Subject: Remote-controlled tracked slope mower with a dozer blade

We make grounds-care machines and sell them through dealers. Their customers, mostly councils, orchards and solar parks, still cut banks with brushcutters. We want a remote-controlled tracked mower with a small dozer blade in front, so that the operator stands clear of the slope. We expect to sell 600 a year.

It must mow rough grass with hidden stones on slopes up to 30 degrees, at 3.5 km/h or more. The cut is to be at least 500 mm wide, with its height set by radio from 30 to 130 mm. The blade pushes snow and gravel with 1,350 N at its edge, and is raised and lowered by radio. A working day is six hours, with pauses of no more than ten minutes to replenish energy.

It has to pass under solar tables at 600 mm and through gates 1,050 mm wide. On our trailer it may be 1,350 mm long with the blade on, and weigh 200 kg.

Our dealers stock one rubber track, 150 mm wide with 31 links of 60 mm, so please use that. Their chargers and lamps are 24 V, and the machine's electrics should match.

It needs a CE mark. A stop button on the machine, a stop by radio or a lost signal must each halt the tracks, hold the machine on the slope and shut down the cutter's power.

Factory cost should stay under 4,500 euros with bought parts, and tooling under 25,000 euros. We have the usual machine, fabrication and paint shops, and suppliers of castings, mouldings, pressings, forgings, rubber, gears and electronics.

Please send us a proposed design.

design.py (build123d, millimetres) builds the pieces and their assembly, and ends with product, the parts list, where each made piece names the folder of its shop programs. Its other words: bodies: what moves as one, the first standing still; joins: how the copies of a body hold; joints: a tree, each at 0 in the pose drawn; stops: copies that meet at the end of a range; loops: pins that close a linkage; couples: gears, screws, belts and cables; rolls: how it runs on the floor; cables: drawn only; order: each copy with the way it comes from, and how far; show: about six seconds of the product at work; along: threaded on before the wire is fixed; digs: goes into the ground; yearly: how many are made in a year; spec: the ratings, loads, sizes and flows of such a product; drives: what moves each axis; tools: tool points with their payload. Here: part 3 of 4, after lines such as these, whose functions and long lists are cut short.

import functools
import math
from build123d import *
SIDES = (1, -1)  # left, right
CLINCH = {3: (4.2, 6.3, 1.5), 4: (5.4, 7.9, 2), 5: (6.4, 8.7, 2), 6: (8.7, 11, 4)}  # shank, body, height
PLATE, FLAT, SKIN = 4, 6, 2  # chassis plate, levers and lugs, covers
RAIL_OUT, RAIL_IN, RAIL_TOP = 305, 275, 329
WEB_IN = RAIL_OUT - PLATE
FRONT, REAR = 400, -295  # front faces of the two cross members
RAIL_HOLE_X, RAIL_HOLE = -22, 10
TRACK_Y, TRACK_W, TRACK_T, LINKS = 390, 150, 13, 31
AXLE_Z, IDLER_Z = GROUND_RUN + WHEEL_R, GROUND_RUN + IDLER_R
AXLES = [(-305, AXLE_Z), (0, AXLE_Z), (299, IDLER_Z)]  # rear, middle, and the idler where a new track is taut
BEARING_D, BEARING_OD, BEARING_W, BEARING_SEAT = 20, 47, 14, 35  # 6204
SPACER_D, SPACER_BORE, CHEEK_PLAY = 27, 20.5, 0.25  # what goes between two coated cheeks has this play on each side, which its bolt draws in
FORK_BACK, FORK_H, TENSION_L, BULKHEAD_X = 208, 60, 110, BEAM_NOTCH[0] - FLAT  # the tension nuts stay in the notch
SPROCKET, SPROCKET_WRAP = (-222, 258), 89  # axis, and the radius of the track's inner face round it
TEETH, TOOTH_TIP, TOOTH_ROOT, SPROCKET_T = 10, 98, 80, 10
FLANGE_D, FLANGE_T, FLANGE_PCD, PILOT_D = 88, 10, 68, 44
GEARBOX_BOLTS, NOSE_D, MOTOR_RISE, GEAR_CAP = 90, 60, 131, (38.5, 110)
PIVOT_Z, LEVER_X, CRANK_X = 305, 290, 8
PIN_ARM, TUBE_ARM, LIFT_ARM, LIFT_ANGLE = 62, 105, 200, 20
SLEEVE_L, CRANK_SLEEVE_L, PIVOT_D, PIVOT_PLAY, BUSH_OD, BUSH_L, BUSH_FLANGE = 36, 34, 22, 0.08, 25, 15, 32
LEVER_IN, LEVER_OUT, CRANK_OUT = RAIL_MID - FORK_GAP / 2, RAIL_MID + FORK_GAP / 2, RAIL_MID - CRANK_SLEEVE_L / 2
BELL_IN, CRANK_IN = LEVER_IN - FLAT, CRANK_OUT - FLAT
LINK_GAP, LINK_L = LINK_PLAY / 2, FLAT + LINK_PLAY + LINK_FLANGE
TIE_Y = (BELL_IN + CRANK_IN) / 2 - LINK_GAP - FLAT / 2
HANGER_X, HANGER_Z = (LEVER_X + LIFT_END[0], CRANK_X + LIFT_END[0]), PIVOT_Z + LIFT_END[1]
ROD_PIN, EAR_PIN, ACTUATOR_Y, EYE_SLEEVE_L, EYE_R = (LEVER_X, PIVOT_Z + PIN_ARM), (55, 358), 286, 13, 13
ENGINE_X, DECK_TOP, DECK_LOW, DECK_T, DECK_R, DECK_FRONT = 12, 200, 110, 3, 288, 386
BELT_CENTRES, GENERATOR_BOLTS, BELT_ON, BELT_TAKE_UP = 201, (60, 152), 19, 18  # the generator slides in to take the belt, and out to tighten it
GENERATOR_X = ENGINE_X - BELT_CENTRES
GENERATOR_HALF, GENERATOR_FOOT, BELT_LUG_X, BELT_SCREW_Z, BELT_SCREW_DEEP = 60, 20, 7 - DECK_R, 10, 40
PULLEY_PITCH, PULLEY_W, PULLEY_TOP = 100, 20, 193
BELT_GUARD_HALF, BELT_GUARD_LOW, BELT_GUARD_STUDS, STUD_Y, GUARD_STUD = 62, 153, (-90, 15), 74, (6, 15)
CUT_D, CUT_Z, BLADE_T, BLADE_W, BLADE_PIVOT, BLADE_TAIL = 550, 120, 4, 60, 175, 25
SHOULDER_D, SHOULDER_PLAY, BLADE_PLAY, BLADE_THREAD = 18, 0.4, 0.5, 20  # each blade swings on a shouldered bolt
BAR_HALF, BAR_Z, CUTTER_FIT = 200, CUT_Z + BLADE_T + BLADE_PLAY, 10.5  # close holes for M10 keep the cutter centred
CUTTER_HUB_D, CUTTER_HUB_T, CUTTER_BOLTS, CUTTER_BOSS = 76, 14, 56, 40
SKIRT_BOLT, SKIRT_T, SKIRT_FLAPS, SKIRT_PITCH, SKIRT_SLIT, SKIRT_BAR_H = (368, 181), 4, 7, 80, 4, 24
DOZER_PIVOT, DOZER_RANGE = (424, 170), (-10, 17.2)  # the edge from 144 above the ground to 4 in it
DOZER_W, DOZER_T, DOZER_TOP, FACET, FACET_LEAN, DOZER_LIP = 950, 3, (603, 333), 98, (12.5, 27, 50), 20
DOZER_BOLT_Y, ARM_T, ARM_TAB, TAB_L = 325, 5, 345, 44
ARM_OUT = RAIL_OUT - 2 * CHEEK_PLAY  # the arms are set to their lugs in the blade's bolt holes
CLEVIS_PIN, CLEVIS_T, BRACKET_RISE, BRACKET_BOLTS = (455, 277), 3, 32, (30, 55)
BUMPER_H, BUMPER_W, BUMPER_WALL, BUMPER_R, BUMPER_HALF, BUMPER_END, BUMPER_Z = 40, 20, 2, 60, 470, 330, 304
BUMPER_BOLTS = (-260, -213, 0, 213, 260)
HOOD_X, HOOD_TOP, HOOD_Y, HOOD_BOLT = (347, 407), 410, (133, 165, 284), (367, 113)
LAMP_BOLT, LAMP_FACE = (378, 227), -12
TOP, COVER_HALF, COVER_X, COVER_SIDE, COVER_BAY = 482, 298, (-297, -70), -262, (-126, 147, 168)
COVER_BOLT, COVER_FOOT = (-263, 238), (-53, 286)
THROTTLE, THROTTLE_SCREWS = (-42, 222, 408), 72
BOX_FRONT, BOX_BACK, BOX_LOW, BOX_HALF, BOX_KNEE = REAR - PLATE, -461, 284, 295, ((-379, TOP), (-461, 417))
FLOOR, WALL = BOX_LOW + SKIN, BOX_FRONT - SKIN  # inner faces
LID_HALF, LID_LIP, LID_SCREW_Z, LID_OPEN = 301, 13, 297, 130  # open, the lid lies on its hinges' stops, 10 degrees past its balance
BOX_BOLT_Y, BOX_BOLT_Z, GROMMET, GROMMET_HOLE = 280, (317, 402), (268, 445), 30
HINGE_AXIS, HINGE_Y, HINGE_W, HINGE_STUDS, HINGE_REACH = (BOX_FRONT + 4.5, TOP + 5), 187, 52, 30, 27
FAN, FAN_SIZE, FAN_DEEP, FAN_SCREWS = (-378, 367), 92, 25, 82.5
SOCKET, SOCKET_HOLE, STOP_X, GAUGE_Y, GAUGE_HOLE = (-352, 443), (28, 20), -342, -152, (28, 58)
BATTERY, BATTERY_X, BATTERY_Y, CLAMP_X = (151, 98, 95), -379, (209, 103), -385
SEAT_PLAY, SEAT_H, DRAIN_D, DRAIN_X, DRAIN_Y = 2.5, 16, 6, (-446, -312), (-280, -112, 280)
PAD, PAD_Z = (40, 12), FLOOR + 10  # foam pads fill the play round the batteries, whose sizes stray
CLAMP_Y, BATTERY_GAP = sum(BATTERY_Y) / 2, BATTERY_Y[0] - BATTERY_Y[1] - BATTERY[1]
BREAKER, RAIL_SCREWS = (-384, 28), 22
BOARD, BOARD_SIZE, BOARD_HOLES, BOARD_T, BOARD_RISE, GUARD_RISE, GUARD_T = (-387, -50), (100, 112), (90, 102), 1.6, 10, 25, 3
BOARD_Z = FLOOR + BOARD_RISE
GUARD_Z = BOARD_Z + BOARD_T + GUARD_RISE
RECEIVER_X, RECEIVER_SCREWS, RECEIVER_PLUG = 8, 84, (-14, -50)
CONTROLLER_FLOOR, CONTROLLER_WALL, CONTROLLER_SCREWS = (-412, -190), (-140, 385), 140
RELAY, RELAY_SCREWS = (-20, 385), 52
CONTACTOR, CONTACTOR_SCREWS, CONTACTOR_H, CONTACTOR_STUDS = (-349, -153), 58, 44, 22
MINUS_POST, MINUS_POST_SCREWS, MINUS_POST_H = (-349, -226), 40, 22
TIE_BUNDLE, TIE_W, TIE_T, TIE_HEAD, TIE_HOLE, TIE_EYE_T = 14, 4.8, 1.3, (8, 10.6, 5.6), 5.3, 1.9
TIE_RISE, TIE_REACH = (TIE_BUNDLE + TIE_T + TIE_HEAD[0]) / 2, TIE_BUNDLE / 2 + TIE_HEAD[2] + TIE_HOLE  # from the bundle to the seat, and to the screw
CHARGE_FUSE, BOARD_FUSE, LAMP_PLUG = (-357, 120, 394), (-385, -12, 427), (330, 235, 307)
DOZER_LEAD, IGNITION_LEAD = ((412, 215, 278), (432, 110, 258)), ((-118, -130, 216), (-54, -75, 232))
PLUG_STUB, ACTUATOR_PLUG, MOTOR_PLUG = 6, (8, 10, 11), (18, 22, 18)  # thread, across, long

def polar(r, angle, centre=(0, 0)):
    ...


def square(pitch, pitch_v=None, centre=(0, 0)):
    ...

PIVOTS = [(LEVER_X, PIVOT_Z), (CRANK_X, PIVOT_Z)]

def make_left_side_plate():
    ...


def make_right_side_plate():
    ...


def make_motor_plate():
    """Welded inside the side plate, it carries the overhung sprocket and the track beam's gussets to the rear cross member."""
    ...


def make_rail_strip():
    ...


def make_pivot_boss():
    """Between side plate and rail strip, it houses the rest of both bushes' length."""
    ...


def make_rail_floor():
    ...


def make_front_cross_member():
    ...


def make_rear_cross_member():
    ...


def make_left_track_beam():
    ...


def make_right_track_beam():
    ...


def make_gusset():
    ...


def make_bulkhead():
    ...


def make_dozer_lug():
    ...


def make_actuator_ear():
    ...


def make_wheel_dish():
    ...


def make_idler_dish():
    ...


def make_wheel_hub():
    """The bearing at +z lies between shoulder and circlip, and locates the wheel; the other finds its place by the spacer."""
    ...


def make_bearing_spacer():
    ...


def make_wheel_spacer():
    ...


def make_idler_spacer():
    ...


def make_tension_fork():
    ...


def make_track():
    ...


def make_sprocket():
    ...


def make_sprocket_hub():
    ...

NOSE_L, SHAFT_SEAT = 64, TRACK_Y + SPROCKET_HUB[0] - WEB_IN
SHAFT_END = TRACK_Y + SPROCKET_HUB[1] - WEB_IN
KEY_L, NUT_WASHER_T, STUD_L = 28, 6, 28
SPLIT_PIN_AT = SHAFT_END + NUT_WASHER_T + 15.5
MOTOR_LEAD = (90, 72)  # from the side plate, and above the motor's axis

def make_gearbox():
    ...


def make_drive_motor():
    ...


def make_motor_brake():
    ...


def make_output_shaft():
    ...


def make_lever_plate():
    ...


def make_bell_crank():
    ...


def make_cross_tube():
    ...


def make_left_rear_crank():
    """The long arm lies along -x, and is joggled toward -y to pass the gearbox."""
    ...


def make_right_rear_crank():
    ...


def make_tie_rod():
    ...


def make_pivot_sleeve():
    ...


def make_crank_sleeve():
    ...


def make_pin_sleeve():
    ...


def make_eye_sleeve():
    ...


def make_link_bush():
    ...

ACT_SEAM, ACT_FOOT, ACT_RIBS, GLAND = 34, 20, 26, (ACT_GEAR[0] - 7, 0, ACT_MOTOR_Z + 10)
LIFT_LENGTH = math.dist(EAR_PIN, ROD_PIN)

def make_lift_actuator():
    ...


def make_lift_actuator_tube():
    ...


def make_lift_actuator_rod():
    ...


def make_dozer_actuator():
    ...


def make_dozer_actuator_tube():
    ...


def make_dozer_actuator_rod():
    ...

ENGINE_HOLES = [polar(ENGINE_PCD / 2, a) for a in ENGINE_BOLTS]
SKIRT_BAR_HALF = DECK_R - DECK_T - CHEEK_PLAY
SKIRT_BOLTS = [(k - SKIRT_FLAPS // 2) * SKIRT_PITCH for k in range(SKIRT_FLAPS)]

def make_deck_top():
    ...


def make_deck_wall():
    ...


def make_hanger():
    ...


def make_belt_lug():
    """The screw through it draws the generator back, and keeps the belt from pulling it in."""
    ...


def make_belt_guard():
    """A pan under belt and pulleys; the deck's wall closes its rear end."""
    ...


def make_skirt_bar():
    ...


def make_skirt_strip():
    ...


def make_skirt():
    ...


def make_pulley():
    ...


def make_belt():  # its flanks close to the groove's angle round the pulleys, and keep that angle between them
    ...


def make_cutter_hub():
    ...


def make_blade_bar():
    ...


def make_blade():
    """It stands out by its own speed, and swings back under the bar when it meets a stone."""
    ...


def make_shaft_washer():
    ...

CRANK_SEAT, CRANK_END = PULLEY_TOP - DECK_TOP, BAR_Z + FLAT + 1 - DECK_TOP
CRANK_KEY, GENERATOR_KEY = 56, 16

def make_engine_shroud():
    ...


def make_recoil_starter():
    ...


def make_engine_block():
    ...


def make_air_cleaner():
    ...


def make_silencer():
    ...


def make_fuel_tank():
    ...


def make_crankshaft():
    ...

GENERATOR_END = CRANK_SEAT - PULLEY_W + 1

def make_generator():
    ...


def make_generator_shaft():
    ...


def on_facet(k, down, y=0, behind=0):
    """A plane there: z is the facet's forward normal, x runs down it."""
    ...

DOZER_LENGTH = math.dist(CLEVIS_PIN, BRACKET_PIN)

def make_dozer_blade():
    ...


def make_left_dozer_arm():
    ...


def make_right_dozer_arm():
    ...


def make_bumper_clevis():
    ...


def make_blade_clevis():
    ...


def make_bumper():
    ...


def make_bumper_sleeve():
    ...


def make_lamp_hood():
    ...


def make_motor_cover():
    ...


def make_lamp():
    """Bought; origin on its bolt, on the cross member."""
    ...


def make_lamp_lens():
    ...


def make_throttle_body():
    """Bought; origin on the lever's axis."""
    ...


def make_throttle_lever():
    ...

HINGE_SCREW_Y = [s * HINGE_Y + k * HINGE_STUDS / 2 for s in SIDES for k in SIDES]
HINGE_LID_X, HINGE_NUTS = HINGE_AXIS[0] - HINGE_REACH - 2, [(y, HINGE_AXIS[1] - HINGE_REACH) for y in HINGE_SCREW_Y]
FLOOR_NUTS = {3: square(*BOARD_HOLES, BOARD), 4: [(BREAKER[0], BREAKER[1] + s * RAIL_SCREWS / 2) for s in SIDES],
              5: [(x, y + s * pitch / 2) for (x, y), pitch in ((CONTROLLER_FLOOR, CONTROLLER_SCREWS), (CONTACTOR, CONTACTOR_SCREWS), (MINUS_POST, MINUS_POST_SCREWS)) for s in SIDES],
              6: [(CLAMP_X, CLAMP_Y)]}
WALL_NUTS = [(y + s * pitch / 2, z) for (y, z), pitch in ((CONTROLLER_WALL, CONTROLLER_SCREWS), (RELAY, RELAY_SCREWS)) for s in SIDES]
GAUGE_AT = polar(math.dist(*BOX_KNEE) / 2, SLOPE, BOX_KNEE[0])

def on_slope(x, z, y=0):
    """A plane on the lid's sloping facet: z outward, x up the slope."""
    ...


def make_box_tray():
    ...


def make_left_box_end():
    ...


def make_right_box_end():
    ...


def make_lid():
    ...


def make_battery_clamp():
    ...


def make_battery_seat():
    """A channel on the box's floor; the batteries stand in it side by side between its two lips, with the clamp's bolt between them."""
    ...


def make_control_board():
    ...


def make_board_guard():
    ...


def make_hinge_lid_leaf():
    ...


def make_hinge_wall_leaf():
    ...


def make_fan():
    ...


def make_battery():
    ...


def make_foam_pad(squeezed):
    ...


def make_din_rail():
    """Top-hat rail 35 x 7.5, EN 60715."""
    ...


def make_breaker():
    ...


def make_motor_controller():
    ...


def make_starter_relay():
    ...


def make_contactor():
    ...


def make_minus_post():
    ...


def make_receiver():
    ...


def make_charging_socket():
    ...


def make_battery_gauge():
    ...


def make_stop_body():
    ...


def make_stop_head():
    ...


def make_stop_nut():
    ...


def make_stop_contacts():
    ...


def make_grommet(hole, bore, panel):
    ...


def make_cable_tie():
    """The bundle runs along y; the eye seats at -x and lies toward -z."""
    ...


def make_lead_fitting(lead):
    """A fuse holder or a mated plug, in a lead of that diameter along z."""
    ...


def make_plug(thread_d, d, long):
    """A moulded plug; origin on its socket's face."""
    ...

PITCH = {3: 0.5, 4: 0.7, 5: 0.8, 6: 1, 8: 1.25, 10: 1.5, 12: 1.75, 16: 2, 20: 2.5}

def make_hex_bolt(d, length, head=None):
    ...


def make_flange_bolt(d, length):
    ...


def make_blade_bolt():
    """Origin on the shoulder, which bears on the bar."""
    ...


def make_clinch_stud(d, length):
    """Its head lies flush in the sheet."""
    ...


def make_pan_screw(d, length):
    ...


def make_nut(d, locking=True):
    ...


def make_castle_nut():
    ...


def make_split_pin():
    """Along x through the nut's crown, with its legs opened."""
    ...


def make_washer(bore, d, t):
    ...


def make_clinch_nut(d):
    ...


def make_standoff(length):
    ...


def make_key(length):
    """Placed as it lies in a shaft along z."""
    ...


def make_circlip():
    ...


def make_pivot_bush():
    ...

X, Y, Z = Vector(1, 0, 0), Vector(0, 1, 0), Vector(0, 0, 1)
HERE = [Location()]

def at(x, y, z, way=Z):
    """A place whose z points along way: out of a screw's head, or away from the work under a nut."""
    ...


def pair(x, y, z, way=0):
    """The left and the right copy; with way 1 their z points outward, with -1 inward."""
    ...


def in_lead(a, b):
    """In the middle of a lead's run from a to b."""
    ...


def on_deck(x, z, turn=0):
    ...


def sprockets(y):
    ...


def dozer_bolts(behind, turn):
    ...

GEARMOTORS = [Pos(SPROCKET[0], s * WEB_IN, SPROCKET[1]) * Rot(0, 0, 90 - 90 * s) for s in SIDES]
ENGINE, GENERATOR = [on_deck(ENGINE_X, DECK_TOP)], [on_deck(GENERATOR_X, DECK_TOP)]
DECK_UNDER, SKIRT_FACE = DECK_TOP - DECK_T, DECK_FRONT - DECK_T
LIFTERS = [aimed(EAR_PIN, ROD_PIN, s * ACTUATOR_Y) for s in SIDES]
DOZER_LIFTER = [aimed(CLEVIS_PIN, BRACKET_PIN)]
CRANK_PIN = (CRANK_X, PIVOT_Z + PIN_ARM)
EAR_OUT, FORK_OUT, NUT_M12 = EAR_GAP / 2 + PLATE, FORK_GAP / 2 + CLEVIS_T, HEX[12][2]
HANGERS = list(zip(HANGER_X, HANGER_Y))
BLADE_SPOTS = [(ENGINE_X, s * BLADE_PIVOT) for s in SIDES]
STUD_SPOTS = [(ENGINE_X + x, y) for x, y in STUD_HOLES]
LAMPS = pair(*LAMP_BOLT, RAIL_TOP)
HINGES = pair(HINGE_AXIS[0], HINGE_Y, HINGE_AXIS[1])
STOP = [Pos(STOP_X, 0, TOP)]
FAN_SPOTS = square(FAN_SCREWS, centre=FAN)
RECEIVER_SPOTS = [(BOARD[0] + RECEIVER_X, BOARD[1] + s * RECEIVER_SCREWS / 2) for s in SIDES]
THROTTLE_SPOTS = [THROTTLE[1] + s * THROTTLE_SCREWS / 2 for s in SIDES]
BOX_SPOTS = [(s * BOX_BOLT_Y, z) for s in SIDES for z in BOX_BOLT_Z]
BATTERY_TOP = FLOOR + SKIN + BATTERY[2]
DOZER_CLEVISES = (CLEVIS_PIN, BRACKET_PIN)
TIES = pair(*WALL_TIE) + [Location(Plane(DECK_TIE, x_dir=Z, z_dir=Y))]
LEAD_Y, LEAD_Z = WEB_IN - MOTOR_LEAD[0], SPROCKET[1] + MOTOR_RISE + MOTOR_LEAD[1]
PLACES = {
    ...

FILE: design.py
    **{name: [at(x, s * TRACK_Y, IDLER_Z, -X) for s in SIDES]
       for name, x in (("Fork nut", FORK_BACK), ("Tension lock nut", BULKHEAD_X + FLAT + 2 * NUT_M12), ("Tension nut", BULKHEAD_X + FLAT + NUT_M12))},
    "Track": pair(0, TRACK_Y, 0),
    # track drives
    "Gearbox": GEARMOTORS, "Drive motor": GEARMOTORS, "Motor brake": GEARMOTORS, "Output shaft": sprockets(WEB_IN),
    "Gearbox bolt": [at(x, s * RAIL_OUT, z, Y * s) for s in SIDES for x, z in square(GEARBOX_BOLTS, centre=SPROCKET)],
    "Sprocket key": sprockets(WEB_IN + (SHAFT_SEAT + SHAFT_END) / 2), "Sprocket hub": sprockets(TRACK_Y), "Sprocket": sprockets(TRACK_Y),
    "Sprocket bolt": [at(x, s * (TRACK_Y - SPROCKET_T / 2), z, Y * -s) for s in SIDES for x, z in [polar(FLANGE_PCD / 2, a, SPROCKET) for a in range(0, 360, 90)]],
    "Sprocket washer": sprockets(WEB_IN + SHAFT_END), "Castle nut": sprockets(WEB_IN + SHAFT_END + NUT_WASHER_T), "Split pin": sprockets(WEB_IN + SPLIT_PIN_AT),
    # deck lift
    "Pivot bush": [at(x, s * y, z, Y * s * way) for x, z in PIVOTS for s in SIDES for y, way in ((RAIL_OUT, 1), (RAIL_IN, -1))],
    "Pivot sleeve": pair(LEVER_X, LEVER_IN + CHEEK_PLAY, PIVOT_Z, 1), "Crank sleeve": pair(CRANK_X, CRANK_OUT, PIVOT_Z, 1),
    "Pivot bolt": pair(LEVER_X, LEVER_OUT + FLAT, PIVOT_Z, 1), "Crank bolt": pair(CRANK_X, CRANK_OUT + CRANK_SLEEVE_L, PIVOT_Z, 1),
    "Pivot nut": pair(LEVER_X, BELL_IN, PIVOT_Z, -1) + pair(CRANK_X, CRANK_IN, PIVOT_Z, -1),
    "Cross tube": [Pos(LEVER_X, 0, PIVOT_Z + TUBE_ARM)],
    "Lever plate": pair(LEVER_X, LEVER_OUT + FLAT / 2, PIVOT_Z), "Bell crank": pair(LEVER_X, LEVER_IN - FLAT / 2, PIVOT_Z),
    "Left rear crank": [Pos(CRANK_X, CRANK_OUT, PIVOT_Z) * Rot(0, -LIFT_ANGLE, 0)], "Right rear crank": [Pos(CRANK_X, -CRANK_OUT, PIVOT_Z) * Rot(0, -LIFT_ANGLE, 0)],
    "Tie rod": pair(CRANK_X, TIE_Y, CRANK_PIN[1]),
    "Lever pin": pair(LEVER_X, LEVER_OUT + FLAT, ROD_PIN[1], 1), "Lever pin nut": pair(LEVER_X, BELL_IN - LINK_L, ROD_PIN[1], -1),
    "Pin sleeve": pair(LEVER_X, LEVER_IN + CHEEK_PLAY, ROD_PIN[1], 1) + [at(x, -SLEEVE_L / 2, z, Y) for x, z in DOZER_CLEVISES],
    "Link bush": pair(LEVER_X, BELL_IN, ROD_PIN[1], -1) + pair(CRANK_X, CRANK_IN, CRANK_PIN[1], -1) + [p for x, y in HANGERS for p in pair(x, y + FLAT, HANGER_Z, 1)]
    + pair(DOZER_PIVOT[0], ARM_OUT, DOZER_PIVOT[1], 1),
    "Tie bolt": pair(CRANK_X, CRANK_OUT, CRANK_PIN[1], 1), "Tie nut": pair(CRANK_X, CRANK_IN - LINK_L, CRANK_PIN[1], -1),
    "Hanger bolt": [p for x, y in HANGERS for p in pair(x, y, HANGER_Z, -1)], "Hanger nut": [p for x, y in HANGERS for p in pair(x, y + FLAT + LINK_L, HANGER_Z, 1)],
    "Lift actuator": LIFTERS, "Lift actuator tube": LIFTERS, "Lift actuator rod": [p * Pos(LIFT_LENGTH, 0, 0) for p in LIFTERS],
    "Eye sleeve": pair(EAR_PIN[0], ACTUATOR_Y - EYE_SLEEVE_L / 2, EAR_PIN[1], 1),
    "Eye bolt": pair(EAR_PIN[0], ACTUATOR_Y - EAR_OUT, EAR_PIN[1], -1), "Eye nut": pair(EAR_PIN[0], ACTUATOR_Y + EAR_OUT, EAR_PIN[1], 1),
    # deck, engine and cutter
    "Deck top": ENGINE, "Deck wall": [on_deck(ENGINE_X, DECK_LOW)], "Hanger": [p for x, y in HANGERS for p in pair(x, y + FLAT / 2, HANGER_Z)],
    "Skirt bar": [on_deck(*SKIRT_BOLT)], "Skirt": [on_deck(SKIRT_FACE, SKIRT_BOLT[1])],
    "Skirt strip": [on_deck(SKIRT_FACE - SKIRT_T, SKIRT_BOLT[1])],
    "Skirt screw": [at(DECK_FRONT, y, SKIRT_BOLT[1], X) for y in SKIRT_BOLTS], "Strip nut": [at(SKIRT_FACE - SKIRT_T - DECK_T, y, SKIRT_BOLT[1], -X) for y in SKIRT_BOLTS],
    "Skirt bolt": pair(SKIRT_BOLT[0], SKIRT_BAR_HALF - DECK_T, SKIRT_BOLT[1], -1), "Skirt nut": pair(SKIRT_BOLT[0], DECK_R, SKIRT_BOLT[1], 1),
    "Engine block": ENGINE, "Engine shroud": ENGINE, "Recoil starter": ENGINE, "Air cleaner": ENGINE, "Silencer": ENGINE, "Fuel tank": ENGINE, "Crankshaft": ENGINE,
    "Generator": GENERATOR, "Generator shaft": GENERATOR,
    "Engine bolt": [at(ENGINE_X + x, y, DECK_UNDER, -Z) for x, y in ENGINE_HOLES],
    "Generator bolt": [at(x, y, DECK_UNDER, -Z) for x, y in square(*GENERATOR_BOLTS, centre=(GENERATOR_X, 0))],
    "Belt lug": [on_deck(ENGINE_X + BELT_LUG_X, DECK_TOP)], "Belt screw": [at(ENGINE_X + BELT_LUG_X - FLAT, 0, DECK_TOP + BELT_SCREW_Z, -X)],
    "Belt guard": [on_deck(ENGINE_X, BELT_GUARD_LOW)],
    "Belt guard stud": [at(x, y, DECK_TOP, -Z) for x, y in STUD_SPOTS], "Belt guard nut": [at(x, y, DECK_UNDER - SKIN, -Z) for x, y in STUD_SPOTS],
    "Crank key": [on_deck(ENGINE_X, DECK_TOP + (CRANK_SEAT + CRANK_END) / 2)], "Generator key": [on_deck(GENERATOR_X, DECK_TOP + (CRANK_SEAT + GENERATOR_END) / 2)],
    "Pulley": [on_deck(x, PULLEY_TOP - PULLEY_W / 2) for x in (ENGINE_X, GENERATOR_X)], "Belt": [on_deck(ENGINE_X, PULLEY_TOP - PULLEY_W / 2)],
    "Shaft washer": [at(GENERATOR_X, 0, PULLEY_TOP - PULLEY_W, -Z)],
    "Shaft bolt": [at(ENGINE_X, 0, BAR_Z, -Z), at(GENERATOR_X, 0, PULLEY_TOP - PULLEY_W - PLATE, -Z)],
    "Cutter hub": [on_deck(ENGINE_X, BAR_Z + FLAT)], "Blade bar": [on_deck(ENGINE_X, BAR_Z)], "Blade": [on_deck(ENGINE_X, CUT_Z, turn) for turn in (0, 180)],
    "Bar bolt": [at(ENGINE_X, s * CUTTER_BOLTS / 2, BAR_Z, -Z) for s in SIDES],
    "Blade bolt": [at(x, y, BAR_Z, -Z) for x, y in BLADE_SPOTS], "Blade nut": [at(x, y, BAR_Z + FLAT) for x, y in BLADE_SPOTS],
    # dozer
    "Dozer blade": HERE, "Left dozer arm": HERE, "Right dozer arm": HERE,
    "Dozer bolt": dozer_bolts(0, 0), "Dozer nut": dozer_bolts(DOZER_T + ARM_T, 180),
    "Blade clevis": [Location(on_facet(1, FACET / 2, 0, DOZER_T)) * Rot(0, 90, 0) * Rot(180, 0, 0)],
    "Clevis bolt": [Location(on_facet(1, down)) for down in BRACKET_BOLTS], "Clevis nut": [Location(on_facet(1, down, 0, DOZER_T + CLEVIS_T)) * Rot(180, 0, 0) for down in BRACKET_BOLTS],
    "Arm bolt": pair(DOZER_PIVOT[0], ARM_OUT - ARM_T, DOZER_PIVOT[1], -1), "Arm nut": pair(DOZER_PIVOT[0], ARM_OUT + LINK_L, DOZER_PIVOT[1], 1),
    "Bumper clevis": [Pos(FRONT + BUMPER_W, 0, BUMPER_Z)],
    "Dozer actuator": DOZER_LIFTER, "Dozer actuator tube": DOZER_LIFTER, "Dozer actuator rod": [DOZER_LIFTER[0] * Pos(DOZER_LENGTH, 0, 0)],
    "Dozer pin": [at(x, FORK_OUT, z, Y) for x, z in DOZER_CLEVISES], "Dozer pin nut": [at(x, -FORK_OUT, z, -Y) for x, z in DOZER_CLEVISES],
    # bumper, lamps and cover
    "Bumper": [Pos(0, 0, BUMPER_Z)], "Bumper sleeve": [at(FRONT, y, BUMPER_Z, X) for y in BUMPER_BOLTS],
    "Bumper bolt": [at(FRONT + BUMPER_W + CLEVIS_T * (y == 0), y, BUMPER_Z, X) for y in BUMPER_BOLTS], "Bumper nut": [at(FRONT - PLATE, y, BUMPER_Z, -X) for y in BUMPER_BOLTS],
    "Lamp": LAMPS, "Lamp lens": LAMPS, "Lamp bolt": pair(*LAMP_BOLT, RAIL_TOP + 3), "Lamp hood": HERE, "Hood bolt": pair(*HOOD_BOLT, RAIL_TOP + SKIN),
    "Cross member nut": [at(x, s * y, RAIL_TOP - PLATE, -Z) for x, y in (LAMP_BOLT, HOOD_BOLT) for s in SIDES],
    "Motor cover": HERE, "Cover bolt": pair(*COVER_BOLT, TOP) + pair(*COVER_FOOT, RAIL_TOP + SKIN),
    "Throttle body": [Pos(*THROTTLE)], "Throttle lever": [Pos(*THROTTLE)],
    "Throttle screw": [at(COVER_X[1] + 2, y, THROTTLE[2], X) for y in THROTTLE_SPOTS], "Throttle nut": [at(COVER_X[1] - SKIN, y, THROTTLE[2], -X) for y in THROTTLE_SPOTS],
    # rear box
    "Box tray": HERE, "Left box end": [Pos(0, BOX_HALF + SKIN / 2, 0)], "Right box end": [Pos(0, -BOX_HALF - SKIN / 2, 0)], "Lid": HERE,
    **{f"Clinch nut M{m}": [at(x, y, BOX_LOW, -Z) for x, y in spots] for m, spots in FLOOR_NUTS.items()},
    "Box bolt": [at(WALL, y, z, -X) for y, z in BOX_SPOTS], "Box nut": [at(REAR, y, z, X) for y, z in BOX_SPOTS],
    "Grommet": [at(REAR, s * GROMMET[0], GROMMET[1], X) for s in SIDES], "Rail grommet": pair(RAIL_HOLE_X, COVER_FOOT[1], RAIL_TOP),
    "Fan": [at(FAN[0], y, FAN[1], Y) for y in (BOX_HALF - FAN_DEEP, -BOX_HALF)],  # both blow toward the right
    "Fan screw": [at(x, s * (BOX_HALF + SKIN), z, Y * s) for s in SIDES for x, z in FAN_SPOTS], "Fan nut": [at(x, s * (BOX_HALF - FAN_DEEP), z, Y * -s) for s in SIDES for x, z in FAN_SPOTS],
    "Charging socket": [at(SOCKET[0], BOX_HALF + SKIN, SOCKET[1], Y)],
    "Battery seat": [Pos(0, 0, FLOOR)], "Battery": [Pos(BATTERY_X, y, FLOOR + SKIN) for y in BATTERY_Y],
    "Battery pad": [at(BATTERY_X + e * BATTERY[0] / 2, y, PAD_Z, X * e) for e in SIDES for y in BATTERY_Y] + [at(BATTERY_X, y + s * BATTERY[1] / 2, PAD_Z, Y * s) for s, y in zip(SIDES, BATTERY_Y)],
    "Battery spacer": [at(CLAMP_X + e * PAD[0], CLAMP_Y - BATTERY_GAP / 2, PAD_Z, Y) for e in SIDES],
    "Battery clamp": [Pos(CLAMP_X, CLAMP_Y, BATTERY_TOP)], "Clamp bolt": [Pos(CLAMP_X, CLAMP_Y, BATTERY_TOP + SKIN)],
    "Breaker rail": [Pos(*BREAKER, FLOOR)], "Breaker": [Pos(*BREAKER, FLOOR)], "Rail screw": [Pos(x, y, FLOOR + 1) for x, y in FLOOR_NUTS[4]],
    "Board standoff": [Pos(x, y, FLOOR) for x, y in FLOOR_NUTS[3]], "Control board": [Pos(*BOARD, BOARD_Z)], "Guard standoff": [Pos(x, y, BOARD_Z + BOARD_T) for x, y in FLOOR_NUTS[3]],
    "Board guard": [Pos(*BOARD, GUARD_Z)], "Guard screw": [Pos(x, y, GUARD_Z + GUARD_T) for x, y in FLOOR_NUTS[3]],
    "Receiver": [Pos(BOARD[0] + RECEIVER_X, BOARD[1], GUARD_Z + GUARD_T)],
    "Receiver screw": [Pos(x, y, GUARD_Z + GUARD_T + 3) for x, y in RECEIVER_SPOTS], "Receiver nut": [at(x, y, GUARD_Z, -Z) for x, y in RECEIVER_SPOTS],
    "Motor controller": [Pos(*CONTROLLER_FLOOR, FLOOR), Pos(WALL, *CONTROLLER_WALL) * Rot(0, -90, 0)], "Starter relay": [Pos(WALL, *RELAY) * Rot(0, -90, 0) * Rot(0, 0, 180)],
    "Contactor": [Pos(*CONTACTOR, FLOOR)], "Minus post": [Pos(*MINUS_POST, FLOOR)],
    "Unit screw": [Pos(x, y, FLOOR + 3) for x, y in FLOOR_NUTS[5]] + [at(WALL - 3, y, z, -X) for y, z in WALL_NUTS],
    "Hinge wall leaf": HINGES, "Hinge lid leaf": HINGES,
    "Hinge screw": [at(HINGE_AXIS[0], y, z, X) for y, z in HINGE_NUTS], "Hinge nut": [at(HINGE_LID_X, y, TOP - SKIN, -Z) for y in HINGE_SCREW_Y],
    "Lid screw": [at(BOX_BACK, 0, LID_SCREW_Z, -X)],
    "Stop button body": STOP, "Stop button head": STOP, "Stop button contacts": STOP, "Stop button nut": [at(STOP_X, 0, TOP - SKIN, -Z)],
    "Battery gauge": [Location(on_slope(*GAUGE_AT, GAUGE_Y))],
    # on the cables
    "Cable tie": TIES, "Eye screw": [p * at(TIE_EYE_T - TIE_RISE, 0, -TIE_REACH, X) for p in TIES],
    "Eye screw nut": [p * at(-TIE_RISE - t, 0, -TIE_REACH, -X) for p, t in zip(TIES, (PLATE, PLATE, DECK_T))],
    "Charge fuse": [at(*CHARGE_FUSE, Y)], "Board fuse": [at(*BOARD_FUSE, X)],
    "Dozer plug": [in_lead(*DOZER_LEAD)], "Lamp plug": pair(*LAMP_PLUG), "Ignition plug": [in_lead(*IGNITION_LEAD)],
    "Actuator plug": [p * at(*GLAND, -X) for p in LIFTERS + DOZER_LIFTER], "Motor plug": pair(SPROCKET[0], LEAD_Y, LEAD_Z, 1),
}
PLACES["Clinch nut M5"] += [at(BOX_FRONT, y, z, X) for y, z in WALL_NUTS] + [at(BOX_BACK + 2 * SKIN, 0, LID_SCREW_Z, X)] + [at(WALL, y, z, -X) for y, z in HINGE_NUTS]


def placed(name, piece):
    return [place * piece for place in PLACES[name]]


if __name__ == "__main__":
    assembly = Compound(children=[
        *placed("Left side plate", make_left_side_plate()),  # Left side plate
        *placed("Right side plate", make_right_side_plate()),  # Right side plate
        *placed("Front cross member", make_front_cross_member()),  # Front cross member
        *placed("Rear cross member", make_rear_cross_member()),  # Rear cross member
        *placed("Rail strip", make_rail_strip()),  # Rail strip
        *placed("Motor plate", make_motor_plate()),  # Motor plate
        *placed("Pivot boss", make_pivot_boss()),  # Pivot boss
        *placed("Rail floor", make_rail_floor()),  # Rail floor
        *placed("Cover nut", make_nut(6, locking=False)),  # Cover nut
        *placed("Left track beam", make_left_track_beam()),  # Left track beam
        *placed("Right track beam", make_right_track_beam()),  # Right track beam
        *placed("Bulkhead", make_bulkhead()),  # Bulkhead
        *placed("Dozer lug", make_dozer_lug()),  # Dozer lug
        *placed("Gusset", make_gusset()),  # Gusset
        *placed("Actuator ear", make_actuator_ear()),  # Actuator ear
        *placed("Wheel hub", make_wheel_hub()),  # Wheel hub
        *placed("Wheel dish", make_wheel_dish()),  # Wheel dish
        *placed("Idler dish", make_idler_dish()),  # Idler dish
        *placed("Bearing outer ring", make_washer(29.2, BEARING_OD, BEARING_W)),  # Bearing outer ring
        *placed("Bearing inner ring", make_washer(BEARING_D, 28.6, BEARING_W)),  # Bearing inner ring
        *placed("Circlip", make_circlip()),  # Circlip
        *placed("Bearing spacer", make_bearing_spacer()),  # Bearing spacer
        *placed("Wheel spacer", make_wheel_spacer()),  # Wheel spacer
        *placed("Idler spacer", make_idler_spacer()),  # Idler spacer
        *placed("Axle bolt", make_hex_bolt(20, 160)),  # Axle bolt
        *placed("Axle nut", make_nut(20)),  # Axle nut
        *placed("Tension fork", make_tension_fork()),  # Tension fork
        *placed("Tension screw", make_hex_bolt(12, TENSION_L)),  # Tension screw
        *placed("Tension nut", make_nut(12, locking=False)),  # Tension nut
        *placed("Tension lock nut", make_nut(12, locking=False)),  # Tension lock nut
        *placed("Fork nut", make_nut(12, locking=False)),  # Fork nut
        *placed("Track", make_track()),  # Track
        *placed("Gearbox", make_gearbox()),  # Gearbox
        *placed("Drive motor", make_drive_motor()),  # Drive motor
        *placed("Motor brake", make_motor_brake()),  # Motor brake
        *placed("Output shaft", make_output_shaft()),  # Output shaft
        *placed("Gearbox bolt", make_flange_bolt(10, 25)),  # Gearbox bolt
        *placed("Sprocket key", make_key(KEY_L)),  # Sprocket key
        *placed("Sprocket hub", make_sprocket_hub()),  # Sprocket hub
        *placed("Sprocket", make_sprocket()),  # Sprocket
        *placed("Sprocket bolt", make_hex_bolt(8, 20)),  # Sprocket bolt
        *placed("Sprocket washer", make_washer(17, 40, NUT_WASHER_T)),  # Sprocket washer
        *placed("Castle nut", make_castle_nut()),  # Castle nut
        *placed("Split pin", make_split_pin()),  # Split pin
        *placed("Pivot bush", make_pivot_bush()),  # Pivot bush
        *placed("Pivot sleeve", make_pivot_sleeve()),  # Pivot sleeve
        *placed("Crank sleeve", make_crank_sleeve()),  # Crank sleeve
        *placed("Pivot bolt", make_hex_bolt(16, 80)),  # Pivot bolt
        *placed("Crank bolt", make_hex_bolt(16, 65, head=6)),  # Crank bolt
        *placed("Pivot nut", make_nut(16)),  # Pivot nut
        *placed("Cross tube", make_cross_tube()),  # Cross tube
        *placed("Lever plate", make_lever_plate()),  # Lever plate
        *placed("Bell crank", make_bell_crank()),  # Bell crank
        *placed("Left rear crank", make_left_rear_crank()),  # Left rear crank
        *placed("Right rear crank", make_right_rear_crank()),  # Right rear crank
        *placed("Tie rod", make_tie_rod()),  # Tie rod
        *placed("Lever pin", make_flange_bolt(8, 70)),  # Lever pin
        *placed("Lever pin nut", make_nut(8)),  # Lever pin nut
        *placed("Pin sleeve", make_pin_sleeve()),  # Pin sleeve
        *placed("Link bush", make_link_bush()),  # Link bush
        *placed("Tie bolt", make_hex_bolt(8, 30)),  # Tie bolt
        *placed("Tie nut", make_nut(8)),  # Tie nut
        *placed("Hanger bolt", make_flange_bolt(8, 30)),  # Hanger bolt
        *placed("Hanger nut", make_nut(8)),  # Hanger nut
        *placed("Lift actuator", make_lift_actuator()),  # Lift actuator
        *placed("Lift actuator tube", make_lift_actuator_tube()),  # Lift actuator tube
        *placed("Lift actuator rod", make_lift_actuator_rod()),  # Lift actuator rod
        *placed("Eye sleeve", make_eye_sleeve()),  # Eye sleeve
        *placed("Eye bolt", make_hex_bolt(8, 35)),  # Eye bolt
        *placed("Eye nut", make_nut(8)),  # Eye nut
        *placed("Deck top", make_deck_top()),  # Deck top
        *placed("Deck wall", make_deck_wall()),  # Deck wall
        *placed("Hanger", make_hanger()),  # Hanger
        *placed("Skirt bar", make_skirt_bar()),  # Skirt bar
        *placed("Skirt", make_skirt()),  # Skirt
        *placed("Skirt strip", make_skirt_strip()),  # Skirt strip
        *placed("Skirt screw", make_flange_bolt(6, 20)),  # Skirt screw
        *placed("Strip nut", make_nut(6)),  # Strip nut
        *placed("Skirt bolt", make_flange_bolt(8, 20)),  # Skirt bolt
        *placed("Skirt nut", make_nut(8)),  # Skirt nut
        *placed("Engine block", make_engine_block()),  # Engine block
        *placed("Engine shroud", make_engine_shroud()),  # Engine shroud
        *placed("Recoil starter", make_recoil_starter()),  # Recoil starter
        *placed("Air cleaner", make_air_cleaner()),  # Air cleaner
        *placed("Silencer", make_silencer()),  # Silencer
        *placed("Fuel tank", make_fuel_tank()),  # Fuel tank
        *placed("Crankshaft", make_crankshaft()),  # Crankshaft
        *placed("Generator", make_generator()),  # Generator
        *placed("Generator shaft", make_generator_shaft()),  # Generator shaft
        *placed("Engine bolt", make_flange_bolt(8, 20)),  # Engine bolt
        *placed("Generator bolt", make_flange_bolt(8, 20)),  # Generator bolt
        *placed("Crank key", make_key(CRANK_KEY)),  # Crank key
        *placed("Generator key", make_key(GENERATOR_KEY)),  # Generator key
        *placed("Pulley", make_pulley()),  # Pulley
        *placed("Belt", make_belt()),  # Belt
        *placed("Belt lug", make_belt_lug()),  # Belt lug
        *placed("Belt screw", make_hex_bolt(8, 45)),  # Belt screw
        *placed("Belt guard", make_belt_guard()),  # Belt guard

        *placed("Belt guard stud", make_clinch_stud(*GUARD_STUD)),  # Belt guard stud
        *placed("Belt guard nut", make_nut(6)),  # Belt guard nut
        *placed("Shaft washer", make_shaft_washer()),  # Shaft washer
        *placed("Shaft bolt", make_flange_bolt(10, 25)),  # Shaft bolt
        *placed("Cutter hub", make_cutter_hub()),  # Cutter hub
        *placed("Blade bar", make_blade_bar()),  # Blade bar
        *placed("Blade", make_blade()),  # Blade
        *placed("Bar bolt", make_flange_bolt(8, 20)),  # Bar bolt
        *placed("Blade bolt", make_blade_bolt()),  # Blade bolt
        *placed("Blade nut", make_nut(10)),  # Blade nut
        *placed("Dozer blade", make_dozer_blade()),  # Dozer blade
        *placed("Left dozer arm", make_left_dozer_arm()),  # Left dozer arm
        *placed("Right dozer arm", make_right_dozer_arm()),  # Right dozer arm
        *placed("Dozer bolt", make_flange_bolt(10, 25)),  # Dozer bolt
        *placed("Dozer nut", make_nut(10)),  # Dozer nut
        *placed("Blade clevis", make_blade_clevis()),  # Blade clevis
        *placed("Clevis bolt", make_flange_bolt(8, 20)),  # Clevis bolt
        *placed("Clevis nut", make_nut(8)),  # Clevis nut
        *placed("Arm bolt", make_hex_bolt(8, 30)),  # Arm bolt
        *placed("Arm nut", make_nut(8)),  # Arm nut
        *placed("Bumper clevis", make_bumper_clevis()),  # Bumper clevis
        *placed("Dozer actuator", make_dozer_actuator()),  # Dozer actuator
        *placed("Dozer actuator tube", make_dozer_actuator_tube()),  # Dozer actuator tube
        *placed("Dozer actuator rod", make_dozer_actuator_rod()),  # Dozer actuator rod
        *placed("Dozer pin", make_flange_bolt(8, 55)),  # Dozer pin
        *placed("Dozer pin nut", make_nut(8)),  # Dozer pin nut
        *placed("Bumper", make_bumper()),  # Bumper
        *placed("Bumper sleeve", make_bumper_sleeve()),  # Bumper sleeve
        *placed("Bumper bolt", make_flange_bolt(8, 40)),  # Bumper bolt
        *placed("Bumper nut", make_nut(8)),  # Bumper nut
        *placed("Lamp", make_lamp()),  # Lamp
        *placed("Lamp lens", make_lamp_lens()),  # Lamp lens
        *placed("Lamp bolt", make_flange_bolt(8, 20)),  # Lamp bolt
        *placed("Lamp hood", make_lamp_hood()),  # Lamp hood
        *placed("Hood bolt", make_flange_bolt(8, 20)),  # Hood bolt
        *placed("Cross member nut", make_nut(8)),  # Cross member nut
        *placed("Motor cover", make_motor_cover()),  # Motor cover
        *placed("Cover bolt", make_flange_bolt(6, 12)),  # Cover bolt
        *placed("Throttle body", make_throttle_body()),  # Throttle body
        *placed("Throttle lever", make_throttle_lever()),  # Throttle lever
        *placed("Throttle screw", make_pan_screw(5, 12)),  # Throttle screw
        *placed("Throttle nut", make_nut(5)),  # Throttle nut
        *placed("Box tray", make_box_tray()),  # Box tray
        *placed("Left box end", make_left_box_end()),  # Left box end
        *placed("Right box end", make_right_box_end()),  # Right box end
        *placed("Lid", make_lid()),  # Lid
        *placed("Clinch nut M3", make_clinch_nut(3)),  # Clinch nut M3
        *placed("Clinch nut M4", make_clinch_nut(4)),  # Clinch nut M4
        *placed("Clinch nut M5", make_clinch_nut(5)),  # Clinch nut M5
        *placed("Clinch nut M6", make_clinch_nut(6)),  # Clinch nut M6
        *placed("Box bolt", make_flange_bolt(8, 20)),  # Box bolt
        *placed("Box nut", make_nut(8)),  # Box nut
        *placed("Grommet", make_grommet(GROMMET_HOLE, 24, PLATE + SKIN)),  # Grommet
        *placed("Rail grommet", make_grommet(RAIL_HOLE, 6, PLATE)),  # Rail grommet
        *placed("Fan", make_fan()),  # Fan
        *placed("Fan screw", make_pan_screw(4, 35)),  # Fan screw
        *placed("Fan nut", make_nut(4)),  # Fan nut
        *placed("Charging socket", make_charging_socket()),  # Charging socket
        *placed("Battery seat", make_battery_seat()),  # Battery seat
        *placed("Battery", make_battery()),  # Battery
        *placed("Battery pad", make_foam_pad(SEAT_PLAY)),  # Battery pad
        *placed("Battery spacer", make_foam_pad(BATTERY_GAP)),  # Battery spacer
        *placed("Battery clamp", make_battery_clamp()),  # Battery clamp
        *placed("Clamp bolt", make_hex_bolt(6, 110)),  # Clamp bolt
        *placed("Breaker rail", make_din_rail()),  # Breaker rail
        *placed("Breaker", make_breaker()),  # Breaker
        *placed("Rail screw", make_pan_screw(4, 8)),  # Rail screw
        *placed("Board standoff", make_standoff(BOARD_RISE)),  # Board standoff
        *placed("Control board", make_control_board()),  # Control board
        *placed("Guard standoff", make_standoff(GUARD_RISE)),  # Guard standoff
        *placed("Board guard", make_board_guard()),  # Board guard
        *placed("Guard screw", make_pan_screw(3, 8)),  # Guard screw
        *placed("Receiver", make_receiver()),  # Receiver
        *placed("Receiver screw", make_pan_screw(3, 12)),  # Receiver screw
        *placed("Receiver nut", make_nut(3)),  # Receiver nut
        *placed("Motor controller", make_motor_controller()),  # Motor controller
        *placed("Starter relay", make_starter_relay()),  # Starter relay
        *placed("Contactor", make_contactor()),  # Contactor
        *placed("Minus post", make_minus_post()),  # Minus post
        *placed("Unit screw", make_pan_screw(5, 10)),  # Unit screw
        *placed("Hinge wall leaf", make_hinge_wall_leaf()),  # Hinge wall leaf
        *placed("Hinge lid leaf", make_hinge_lid_leaf()),  # Hinge lid leaf
        *placed("Hinge screw", make_pan_screw(5, 12)),  # Hinge screw
        *placed("Hinge nut", make_nut(5)),  # Hinge nut
        *placed("Lid screw", make_pan_screw(5, 10)),  # Lid screw
        *placed("Stop button body", make_stop_body()),  # Stop button body
        *placed("Stop button head", make_stop_head()),  # Stop button head
        *placed("Stop button contacts", make_stop_contacts()),  # Stop button contacts
        *placed("Stop button nut", make_stop_nut()),  # Stop button nut
        *placed("Battery gauge", make_battery_gauge()),  # Battery gauge
        *placed("Cable tie", make_cable_tie()),  # Cable tie
        *placed("Eye screw", make_pan_screw(5, 16)),  # Eye screw
        *placed("Eye screw nut", make_nut(5)),  # Eye screw nut
        *placed("Charge fuse", make_lead_fitting(4)),  # Charge fuse
        *placed("Board fuse", make_lead_fitting(4)),  # Board fuse
        *placed("Dozer plug", make_lead_fitting(5)),  # Dozer plug
        *placed("Lamp plug", make_lead_fitting(5)),  # Lamp plug
        *placed("Ignition plug", make_lead_fitting(4)),  # Ignition plug
        *placed("Actuator plug", make_plug(*ACTUATOR_PLUG)),  # Actuator plug
        *placed("Motor plug", make_plug(*MOTOR_PLUG)),  # Motor plug
    ])


# ---------------------------------------------------------------- the product
def each(*names):
    """All copies of these pieces."""
    return [f"{name}-{k + 1}" for name in names for k in range(len(PLACES[name]))]


def some(name, *numbers):
    return [f"{name}-{k}" for k in numbers]


def numbered(k, *names):
    return [f"{name}-{k}" for name in names]


def made(material, finish, *names):
    return {name: {"folder": name.lower().replace(" ", "_"), "material": material, "finish": finish} for name in names}


def standard(size, *names, finish=None):
    return {name: {"bought": size, "finish": finish or ZINC} for name in names}


def unit(title, material, finish, grams, *threads, **more):
    return {"bought": title, "material": material, "finish": finish, "grams": grams, **({"threads": list(threads)} if threads else {}), **more}


def thread(d, start, end, male=False, pitch=None):
    return {"male": male, "d": d, "pitch": pitch or PITCH[d], "from": list(start), "to": list(end)}


def flange_bolts(d, length, *names):
    grams = round(0.0062 * d * d * (length + 2.2 * d), 1)
    return {name: unit(f"hex flange bolt M{d} x {length}, class 8.8, zinc plated, DIN 6921", "steel, class 8.8", GOLD, grams, thread(d, (0, 0, 0), (0, 0, -length), True)) for name in names}


STEEL, STRUCTURAL, SHEET, TURNING = "mild steel S235", "structural steel S355", "steel DC01", "free-cutting steel 11SMnPb30"
FOLDING_GRADE = {STRUCTURAL: "S355MC to EN 10149-2"}  # the cold-forming sheet, which bears the bend radii of the folded pieces
BLUE, GREY, BLACK, ZINC, GOLD = "#2848c8 paint", "#3c4148 paint", "#17181b paint", "zinc steel", "#d8cba0 zinc steel"
GEARMOTOR = "brushless DC gear motor 24 V 750 W, 25:1, 120 rpm, Hall sensors, spring brake 8 N m"
MOWER_ENGINE = "vertical-shaft petrol engine 224 cc 4.4 kW, 24 V electric and recoil start, shaft 25, tank 1.2 l"
ALTERNATOR = "permanent-magnet generator 28 V 2 kW at 3000 rpm, with rectifier and regulator"
LIFT_UNIT = "electric linear actuator 24 V, 1500 N, 6 mm/s, stroke 47.5, 197.5 drawn in, self-locking, end switches"
DOZER_UNIT = "electric linear actuator 24 V 2.4 A, 3000 N, 4 mm/s, stroke 50, 171 drawn in, self-locking to 5000 N, end switches"  # the lift's motor, geared lower
WORK_LAMP, HAND_THROTTLE, BOX_HINGE = "LED work lamp 24 V 18 W, IP67", "throttle lever with friction knob, for a Bowden cable", "die-cast box hinge 52 wide, one leaf with M5 studs, stop at 130 degrees"
ACTUATOR_SOCKET = thread(ACTUATOR_PLUG[0], GLAND, (GLAND[0] + PLUG_STUB + 2, *GLAND[1:]), pitch=1)
WHEEL_BEARING = "sealed ball bearing 6204-2RS, 20 x 47 x 14"
STOP_BUTTON = "emergency stop button with yellow collar and 60 mm disc, for a 22 mm hole, 2 NC 10 A"

# Screws without a nylon nut, lock nut or split pin are set with medium thread locker, but for the lid's.
# Bolts that clamp a sleeve are tightened to what its ends bear: M8 to 10 N m, M16 to 40 N m.
PIECES = {
    **made(STRUCTURAL, BLUE, "Left side plate", "Right side plate", "Motor plate", "Rail strip", "Front cross member", "Rear cross member", "Left track beam", "Right track beam", "Bulkhead",
           "Dozer lug", "Gusset", "Actuator ear", "Tension fork", "Dozer blade", "Left dozer arm", "Right dozer arm", "Blade clevis", "Bumper clevis"),
    **made(STEEL, BLUE, "Pivot boss"),
    **made(SHEET, BLUE, "Rail floor", "Battery seat", "Lamp hood", "Motor cover", "Box tray", "Left box end", "Right box end", "Lid"),
    **made(STEEL, GREY, "Cross tube", "Lever plate", "Bell crank", "Left rear crank", "Right rear crank", "Tie rod", "Deck top", "Deck wall", "Hanger", "Skirt bar", "Skirt strip", "Belt lug", "Bumper"),
    **made(SHEET, GREY, "Battery clamp", "Belt guard"),
    **made(SHEET, "#b5a558 zinc steel", "Wheel dish"), **made(SHEET, "#1c1d20 zinc steel", "Idler dish"),  # the idlers' 4 mm sheet is DD13, DC01's hot-rolled counterpart
    **made(STEEL, ZINC, "Wheel hub"), **made(STRUCTURAL, ZINC, "Shaft washer"),
    **made(TURNING, ZINC, "Bearing spacer", "Wheel spacer", "Idler spacer", "Pivot sleeve", "Crank sleeve", "Pin sleeve", "Eye sleeve", "Link bush", "Bumper sleeve", "Pulley"),
    **made("steel C45", ZINC, "Sprocket hub", "Cutter hub"),
    **made("wear steel 450 HB", GREY, "Sprocket"), **made("wear steel 450 HB", BLACK, "Blade"), **made(STRUCTURAL, BLACK, "Blade bar"),
    **made("rubber NR", "black rubber", "Skirt"), **made("FR4", "green plastic", "Control board"), **made("acrylic", "clear", "Board guard"),
    "Track": unit("rubber track 150 x 60 x 31, an endless toothed belt with steel cords and cores", "rubber", "#2b2d32 rubber", 10500, flexible=True),
    "Gearbox": unit(GEARMOTOR, "aluminium", BLACK, 3300, *[thread(10, (x, -FLAT, z), (x, -FLAT - 20, z)) for x, z in square(GEARBOX_BOLTS)]),
    "Drive motor": unit(GEARMOTOR, "aluminium", "aluminium", 3400,
                        thread(MOTOR_PLUG[0], *[(0, -y, MOTOR_RISE + MOTOR_LEAD[1]) for y in (MOTOR_LEAD[0], MOTOR_LEAD[0] + PLUG_STUB + 2)], pitch=1)),
    "Motor brake": unit(GEARMOTOR, "steel", BLACK, 900),
    "Output shaft": unit(GEARMOTOR, "steel", "bright steel", 800, thread(16, (0, 0, SHAFT_END - 1), (0, 0, SHAFT_END + STUD_L), True)),
    "Engine block": unit(MOWER_ENGINE, "aluminium", "aluminium", 10850, *[thread(8, (x, y, 0), (x, y, 21)) for x, y in ENGINE_HOLES]),
    "Engine shroud": unit(MOWER_ENGINE, "steel", "#26282d paint", 1100), "Recoil starter": unit(MOWER_ENGINE, "steel", "#26282d paint", 600),
    "Air cleaner": unit(MOWER_ENGINE, "PP", "#26282d plastic", 400), "Silencer": unit(MOWER_ENGINE, "steel", BLACK, 1100), "Fuel tank": unit(MOWER_ENGINE, "HDPE", "black plastic", 500),
    "Crankshaft": unit(MOWER_ENGINE, "steel", "bright steel", 450, thread(10, (0, 0, CRANK_END), (0, 0, CRANK_END + 25))),
    "Generator": unit(ALTERNATOR, "aluminium", "aluminium", 3700, *[thread(8, (x, y, 0), (x, y, GENERATOR_FOOT)) for x, y in square(*GENERATOR_BOLTS)],
                      thread(8, (-GENERATOR_HALF, 0, BELT_SCREW_Z), (BELT_SCREW_DEEP - GENERATOR_HALF, 0, BELT_SCREW_Z))),
    "Generator shaft": unit(ALTERNATOR, "steel", "bright steel", 1500, thread(10, (0, 0, GENERATOR_END), (0, 0, GENERATOR_END + 25))),
    "Belt": unit("raw-edge V-belt AX, 13 x 8, inside length 686", "rubber", "black rubber", 75, flexible=True),  # its notches are left off
    "Lift actuator": unit(LIFT_UNIT, "aluminium and zinc", "#9b9a97 paint", 720, ACTUATOR_SOCKET), "Lift actuator tube": unit(LIFT_UNIT, "aluminium", "aluminium", 200),
    "Lift actuator rod": unit(LIFT_UNIT, "stainless steel", "chrome", 180),
    "Dozer actuator": unit(DOZER_UNIT, "aluminium and zinc", "#9b9a97 paint", 650, ACTUATOR_SOCKET), "Dozer actuator tube": unit(DOZER_UNIT, "aluminium", "aluminium", 160),
    "Dozer actuator rod": unit(DOZER_UNIT, "stainless steel", "chrome", 150),
    "Lamp": unit(WORK_LAMP, "aluminium", BLACK, 230), "Lamp lens": unit(WORK_LAMP, "PC", "#e4e9f2 plastic", 20),
    "Throttle body": unit(HAND_THROTTLE, "PA6", "black plastic", 60), "Throttle lever": unit(HAND_THROTTLE, "PA6", "#e02424 plastic", 25),
    "Hinge wall leaf": unit(BOX_HINGE, "zinc", BLACK, 70),
    "Hinge lid leaf": unit(BOX_HINGE, "zinc", BLACK, 75, *[thread(5, (-HINGE_REACH - 2, s * HINGE_STUDS / 2, -5), (-HINGE_REACH - 2, s * HINGE_STUDS / 2, -15), True) for s in SIDES]),
    "Fan": unit("axial fan 92 x 92 x 25, 24 V 3 W, 87 m3/h", "PBT", "black plastic", 95),
    "Battery": unit("sealed lead-acid battery 12 V 12 Ah, 151 x 98 x 95", "ABS", "#1d4a48 plastic", 4100),
    **{name: unit(f"self-adhesive EPDM foam pad 40 x 12 x {t}", "foam", "black rubber", t / 10) for name, t in (("Battery pad", 4), ("Battery spacer", 12))},
    "Breaker rail": unit("top-hat rail 35 x 7.5, EN 60715, 40 long", "steel", ZINC, 15), "Breaker": unit("two-pole DC circuit breaker 100 A, non-polarised, clips on a 35 mm rail", "PA6", "white plastic", 250),
    "Motor controller": unit("brushless motor controller 24 V, 40 A, 80 A peak, with enable input and brake output", "aluminium", BLACK, 480),
    "Contactor": unit("sealed DC contactor 150 A, normally open, 24 V 0.5 A coil for continuous duty", "PA6", "black plastic", 230),
    "Minus post": unit("insulated junction post M8, 150 A", "PA6", "black plastic", 45),
    "Starter relay": unit("starter relay 100 A, 24 V coil", "steel", BLACK, 220), "Receiver": unit("radio receiver 2.4 GHz, 5 V, serial output, fail-safe", "ABS", "#2f9fd8 plastic", 70),
    "Charging socket": unit("snap-in charging socket 24 V 10 A with dust cap", "PA6", "black plastic", 20), "Battery gauge": unit("snap-in battery gauge with LCD, 24 V", "ABS", "black plastic", 22),
    "Stop button body": unit(STOP_BUTTON, "PA6", "#f2cf1d plastic", 16, thread(22, (0, 0, -13), (0, 0, -0.5), True, 1.5)), "Stop button head": unit(STOP_BUTTON, "PA6", "#e02424 plastic", 14),
    "Stop button nut": unit(STOP_BUTTON, "PA6", "grey plastic", 4, thread(22, (0, 0, 0), (0, 0, 6), pitch=1.5)), "Stop button contacts": unit(STOP_BUTTON, "PA6", "black plastic", 28),
    "Grommet": unit("rubber grommet for a 30 mm hole, 24 bore, 6 mm panel", "rubber", "black rubber", 4.5, flexible=True),
    "Rail grommet": unit("rubber grommet for a 10 mm hole, 6 bore, 4 mm panel", "rubber", "black rubber", 0.8, flexible=True),
    "Pivot bush": unit("flanged plain bush 22 x 25 x 15, flange 32, steel-backed PTFE", "mild steel strip with sintered bronze and PTFE lining", "tin-plated steel", 16),
    "Cable tie": unit("black nylon mounting tie, 4.8 wide, with an eye for M5", "PA66", "black plastic", 1.5),
    **{name: unit(f"in-line fuse holder with a {amps} A fuse 6.3 x 32", "PA6", "black plastic", 12) for name, amps in (("Charge fuse", 15), ("Board fuse", 10))},
    **{name: unit("sealed two-pole in-line plug and socket, keyed, 10 A", "PA6", "black plastic", 15) for name in ("Dozer plug", "Lamp plug", "Ignition plug")},
    "Actuator plug": unit("sealed keyed M8 plug, 4 A", "PA6", "white plastic", 4, thread(ACTUATOR_PLUG[0], (0, 0, 0), (0, 0, -PLUG_STUB), True, 1)),
    "Motor plug": unit("sealed keyed motor plug, 3 power and 7 signal poles, 45 A, 80 A peak", "PA6", "black plastic", 30, thread(MOTOR_PLUG[0], (0, 0, 0), (0, 0, -PLUG_STUB), True, 1)),
    "Blade bolt": unit("shouldered bolt for swinging mower blades, M10 x 20, shoulder 18 x 5, class 10.9", "steel, class 10.9", GOLD, 42, thread(10, (0, 0, 0), (0, 0, -BLADE_THREAD), True)),
    "Axle bolt": unit("hexagon bolt with shank M20 x 160, class 8.8, zinc plated, DIN 931", "steel, class 8.8", ZINC, 460, thread(20, (0, 0, -108), (0, 0, -160), True)),
    "Crank bolt": unit("low-head hexagon bolt M16 x 65, head 6 high, class 8.8, zinc plated", "steel, class 8.8", ZINC, 115, thread(16, (0, 0, 0), (0, 0, -65), True)),  # clears the track's edge
    "Sprocket washer": unit("heavy washer DIN 7349, 17 x 40 x 6", "steel", ZINC, 48),
    "Circlip": unit("bore circlip DIN 472 47 x 1.75, groove 49.5 x 1.85", "spring steel", "blackened spring steel", 6.5),
    "Castle nut": unit("castle nut DIN 935 M16", "steel", GOLD, 35, thread(16, (0, 0, 0), (0, 0, 19))),
    "Split pin": unit("opened split pin ISO1234 4 x 32, in 22 mm pin, zinc-plated steel", "mild steel", ZINC, 3, set=True),
    **{name: unit(f"round-ended key 8 x 7 x {long}, DIN 6885 A", "steel C45", "bright steel", round(0.41 * long)) for name, long in (("Sprocket key", KEY_L), ("Crank key", CRANK_KEY), ("Generator key", GENERATOR_KEY))},
    **{name: unit(f"brass hexagon pillar M3 x {long}, with 6 mm stud", "brass", "brass", 0.2 * long, thread(3, (0, 0, 0), (0, 0, -6), True), thread(3, (0, 0, long), (0, 0, long - 7)))
       for name, long in (("Board standoff", BOARD_RISE), ("Guard standoff", GUARD_RISE))},
    "Bearing outer ring": unit(WHEEL_BEARING, "bearing steel 100Cr6", "bright steel", 76), "Bearing inner ring": unit(WHEEL_BEARING, "bearing steel 100Cr6", "bright steel", 30),
    **standard("ISO4017 M16x80", "Pivot bolt"), **standard("ISO4017 M12x110", "Tension screw"), **standard("ISO4017 M8x20", "Sprocket bolt"),
    **standard("ISO4017 M8x30", "Tie bolt", "Arm bolt"), **standard("ISO4017 M8x45", "Belt screw"), **standard("ISO4017 M8x35", "Eye bolt"), **standard("ISO4017 M6x110", "Clamp bolt"),
    **standard("ISO7040 M20", "Axle nut"), **standard("ISO7040 M16", "Pivot nut"), **standard("ISO4032 M12", "Tension nut", "Tension lock nut", "Fork nut"),
    **standard("ISO7040 M10", "Blade nut", "Dozer nut"),
    **standard("ISO7040 M8", "Lever pin nut", "Tie nut", "Hanger nut", "Eye nut", "Skirt nut", "Clevis nut", "Arm nut", "Dozer pin nut", "Bumper nut", "Cross member nut", "Box nut"),
    **standard("ISO7040 M6", "Strip nut", "Belt guard nut"), **standard("ISO7040 M5", "Throttle nut", "Hinge nut", "Eye screw nut"), **standard("ISO10511 M4", "Fan nut"), **standard("ISO10511 M3", "Receiver nut"),
    **standard("ISO4032 M6", "Cover nut", finish=BLUE),  # bought bare, welded on and coated with the chassis
    **standard("ISO7045 M5x12", "Throttle screw", "Hinge screw"), **standard("ISO7045 M5x10", "Unit screw", "Lid screw"), **standard("ISO7045 M4x35", "Fan screw"), **standard("ISO7045 M4x8", "Rail screw"),
    **standard("ISO7045 M3x8", "Guard screw"), **standard("ISO7045 M3x12", "Receiver screw"), **standard("ISO7045 M5x16", "Eye screw"),
    **{f"Clinch nut M{m}": {"bought": f"CLINCH M{m}"} for m in CLINCH}, **standard("STUD M6x15", "Belt guard stud"),
    **flange_bolts(10, 25, "Gearbox bolt", "Shaft bolt", "Dozer bolt"), **flange_bolts(6, 12, "Cover bolt"), **flange_bolts(6, 20, "Skirt screw"),
    **flange_bolts(8, 20, "Skirt bolt", "Clevis bolt", "Box bolt", "Engine bolt", "Generator bolt", "Bar bolt", "Lamp bolt", "Hood bolt"),
    **flange_bolts(8, 30, "Hanger bolt"), **flange_bolts(8, 40, "Bumper bolt"), **flange_bolts(8, 55, "Dozer pin"), **flange_bolts(8, 70, "Lever pin"),
}

for name, taps in {
    "Sprocket hub": [thread(8, (*polar(FLANGE_PCD / 2, a), SPROCKET_T / 2), (*polar(FLANGE_PCD / 2, a), SPROCKET_T / 2 + FLANGE_T)) for a in range(0, 360, 90)],
    "Cutter hub": [thread(8, (0, s * CUTTER_BOLTS / 2, 0), (0, s * CUTTER_BOLTS / 2, CUTTER_HUB_T)) for s in SIDES],
}.items():
    PIECES[name]["threads"] = taps

# ---------------------------------------------------------------- bodies and joints
HANDS = ((1, "left", 1), (2, "right", -1))  # copy number, name, side
WHEELS = [(3 * (k - 1) + n + 1, f"{hand} {place}", (AXLES[n][0], s * TRACK_Y, AXLES[n][1]), k) for k, hand, s in HANDS for n, place in enumerate(("rear wheel", "middle wheel", "idler"))]
ENGINE_UNIT = ("Engine block", "Engine shroud", "Recoil starter", "Air cleaner", "Silencer", "Fuel tank")


def dishes(n):
    """The two dishes of wheel n."""
    k, place = divmod(n - 1, 3)
    return some("Idler dish", 2 * k + 1, 2 * k + 2) if place == 2 else some("Wheel dish", 4 * k + 2 * place + 1, 4 * k + 2 * place + 2)


def end_spacers(n):
    return [copy.replace("dish", "spacer") for copy in dishes(n)]


def sprocket_bolts(k):
    return some("Sprocket bolt", *range(4 * k - 3, 4 * k + 1))
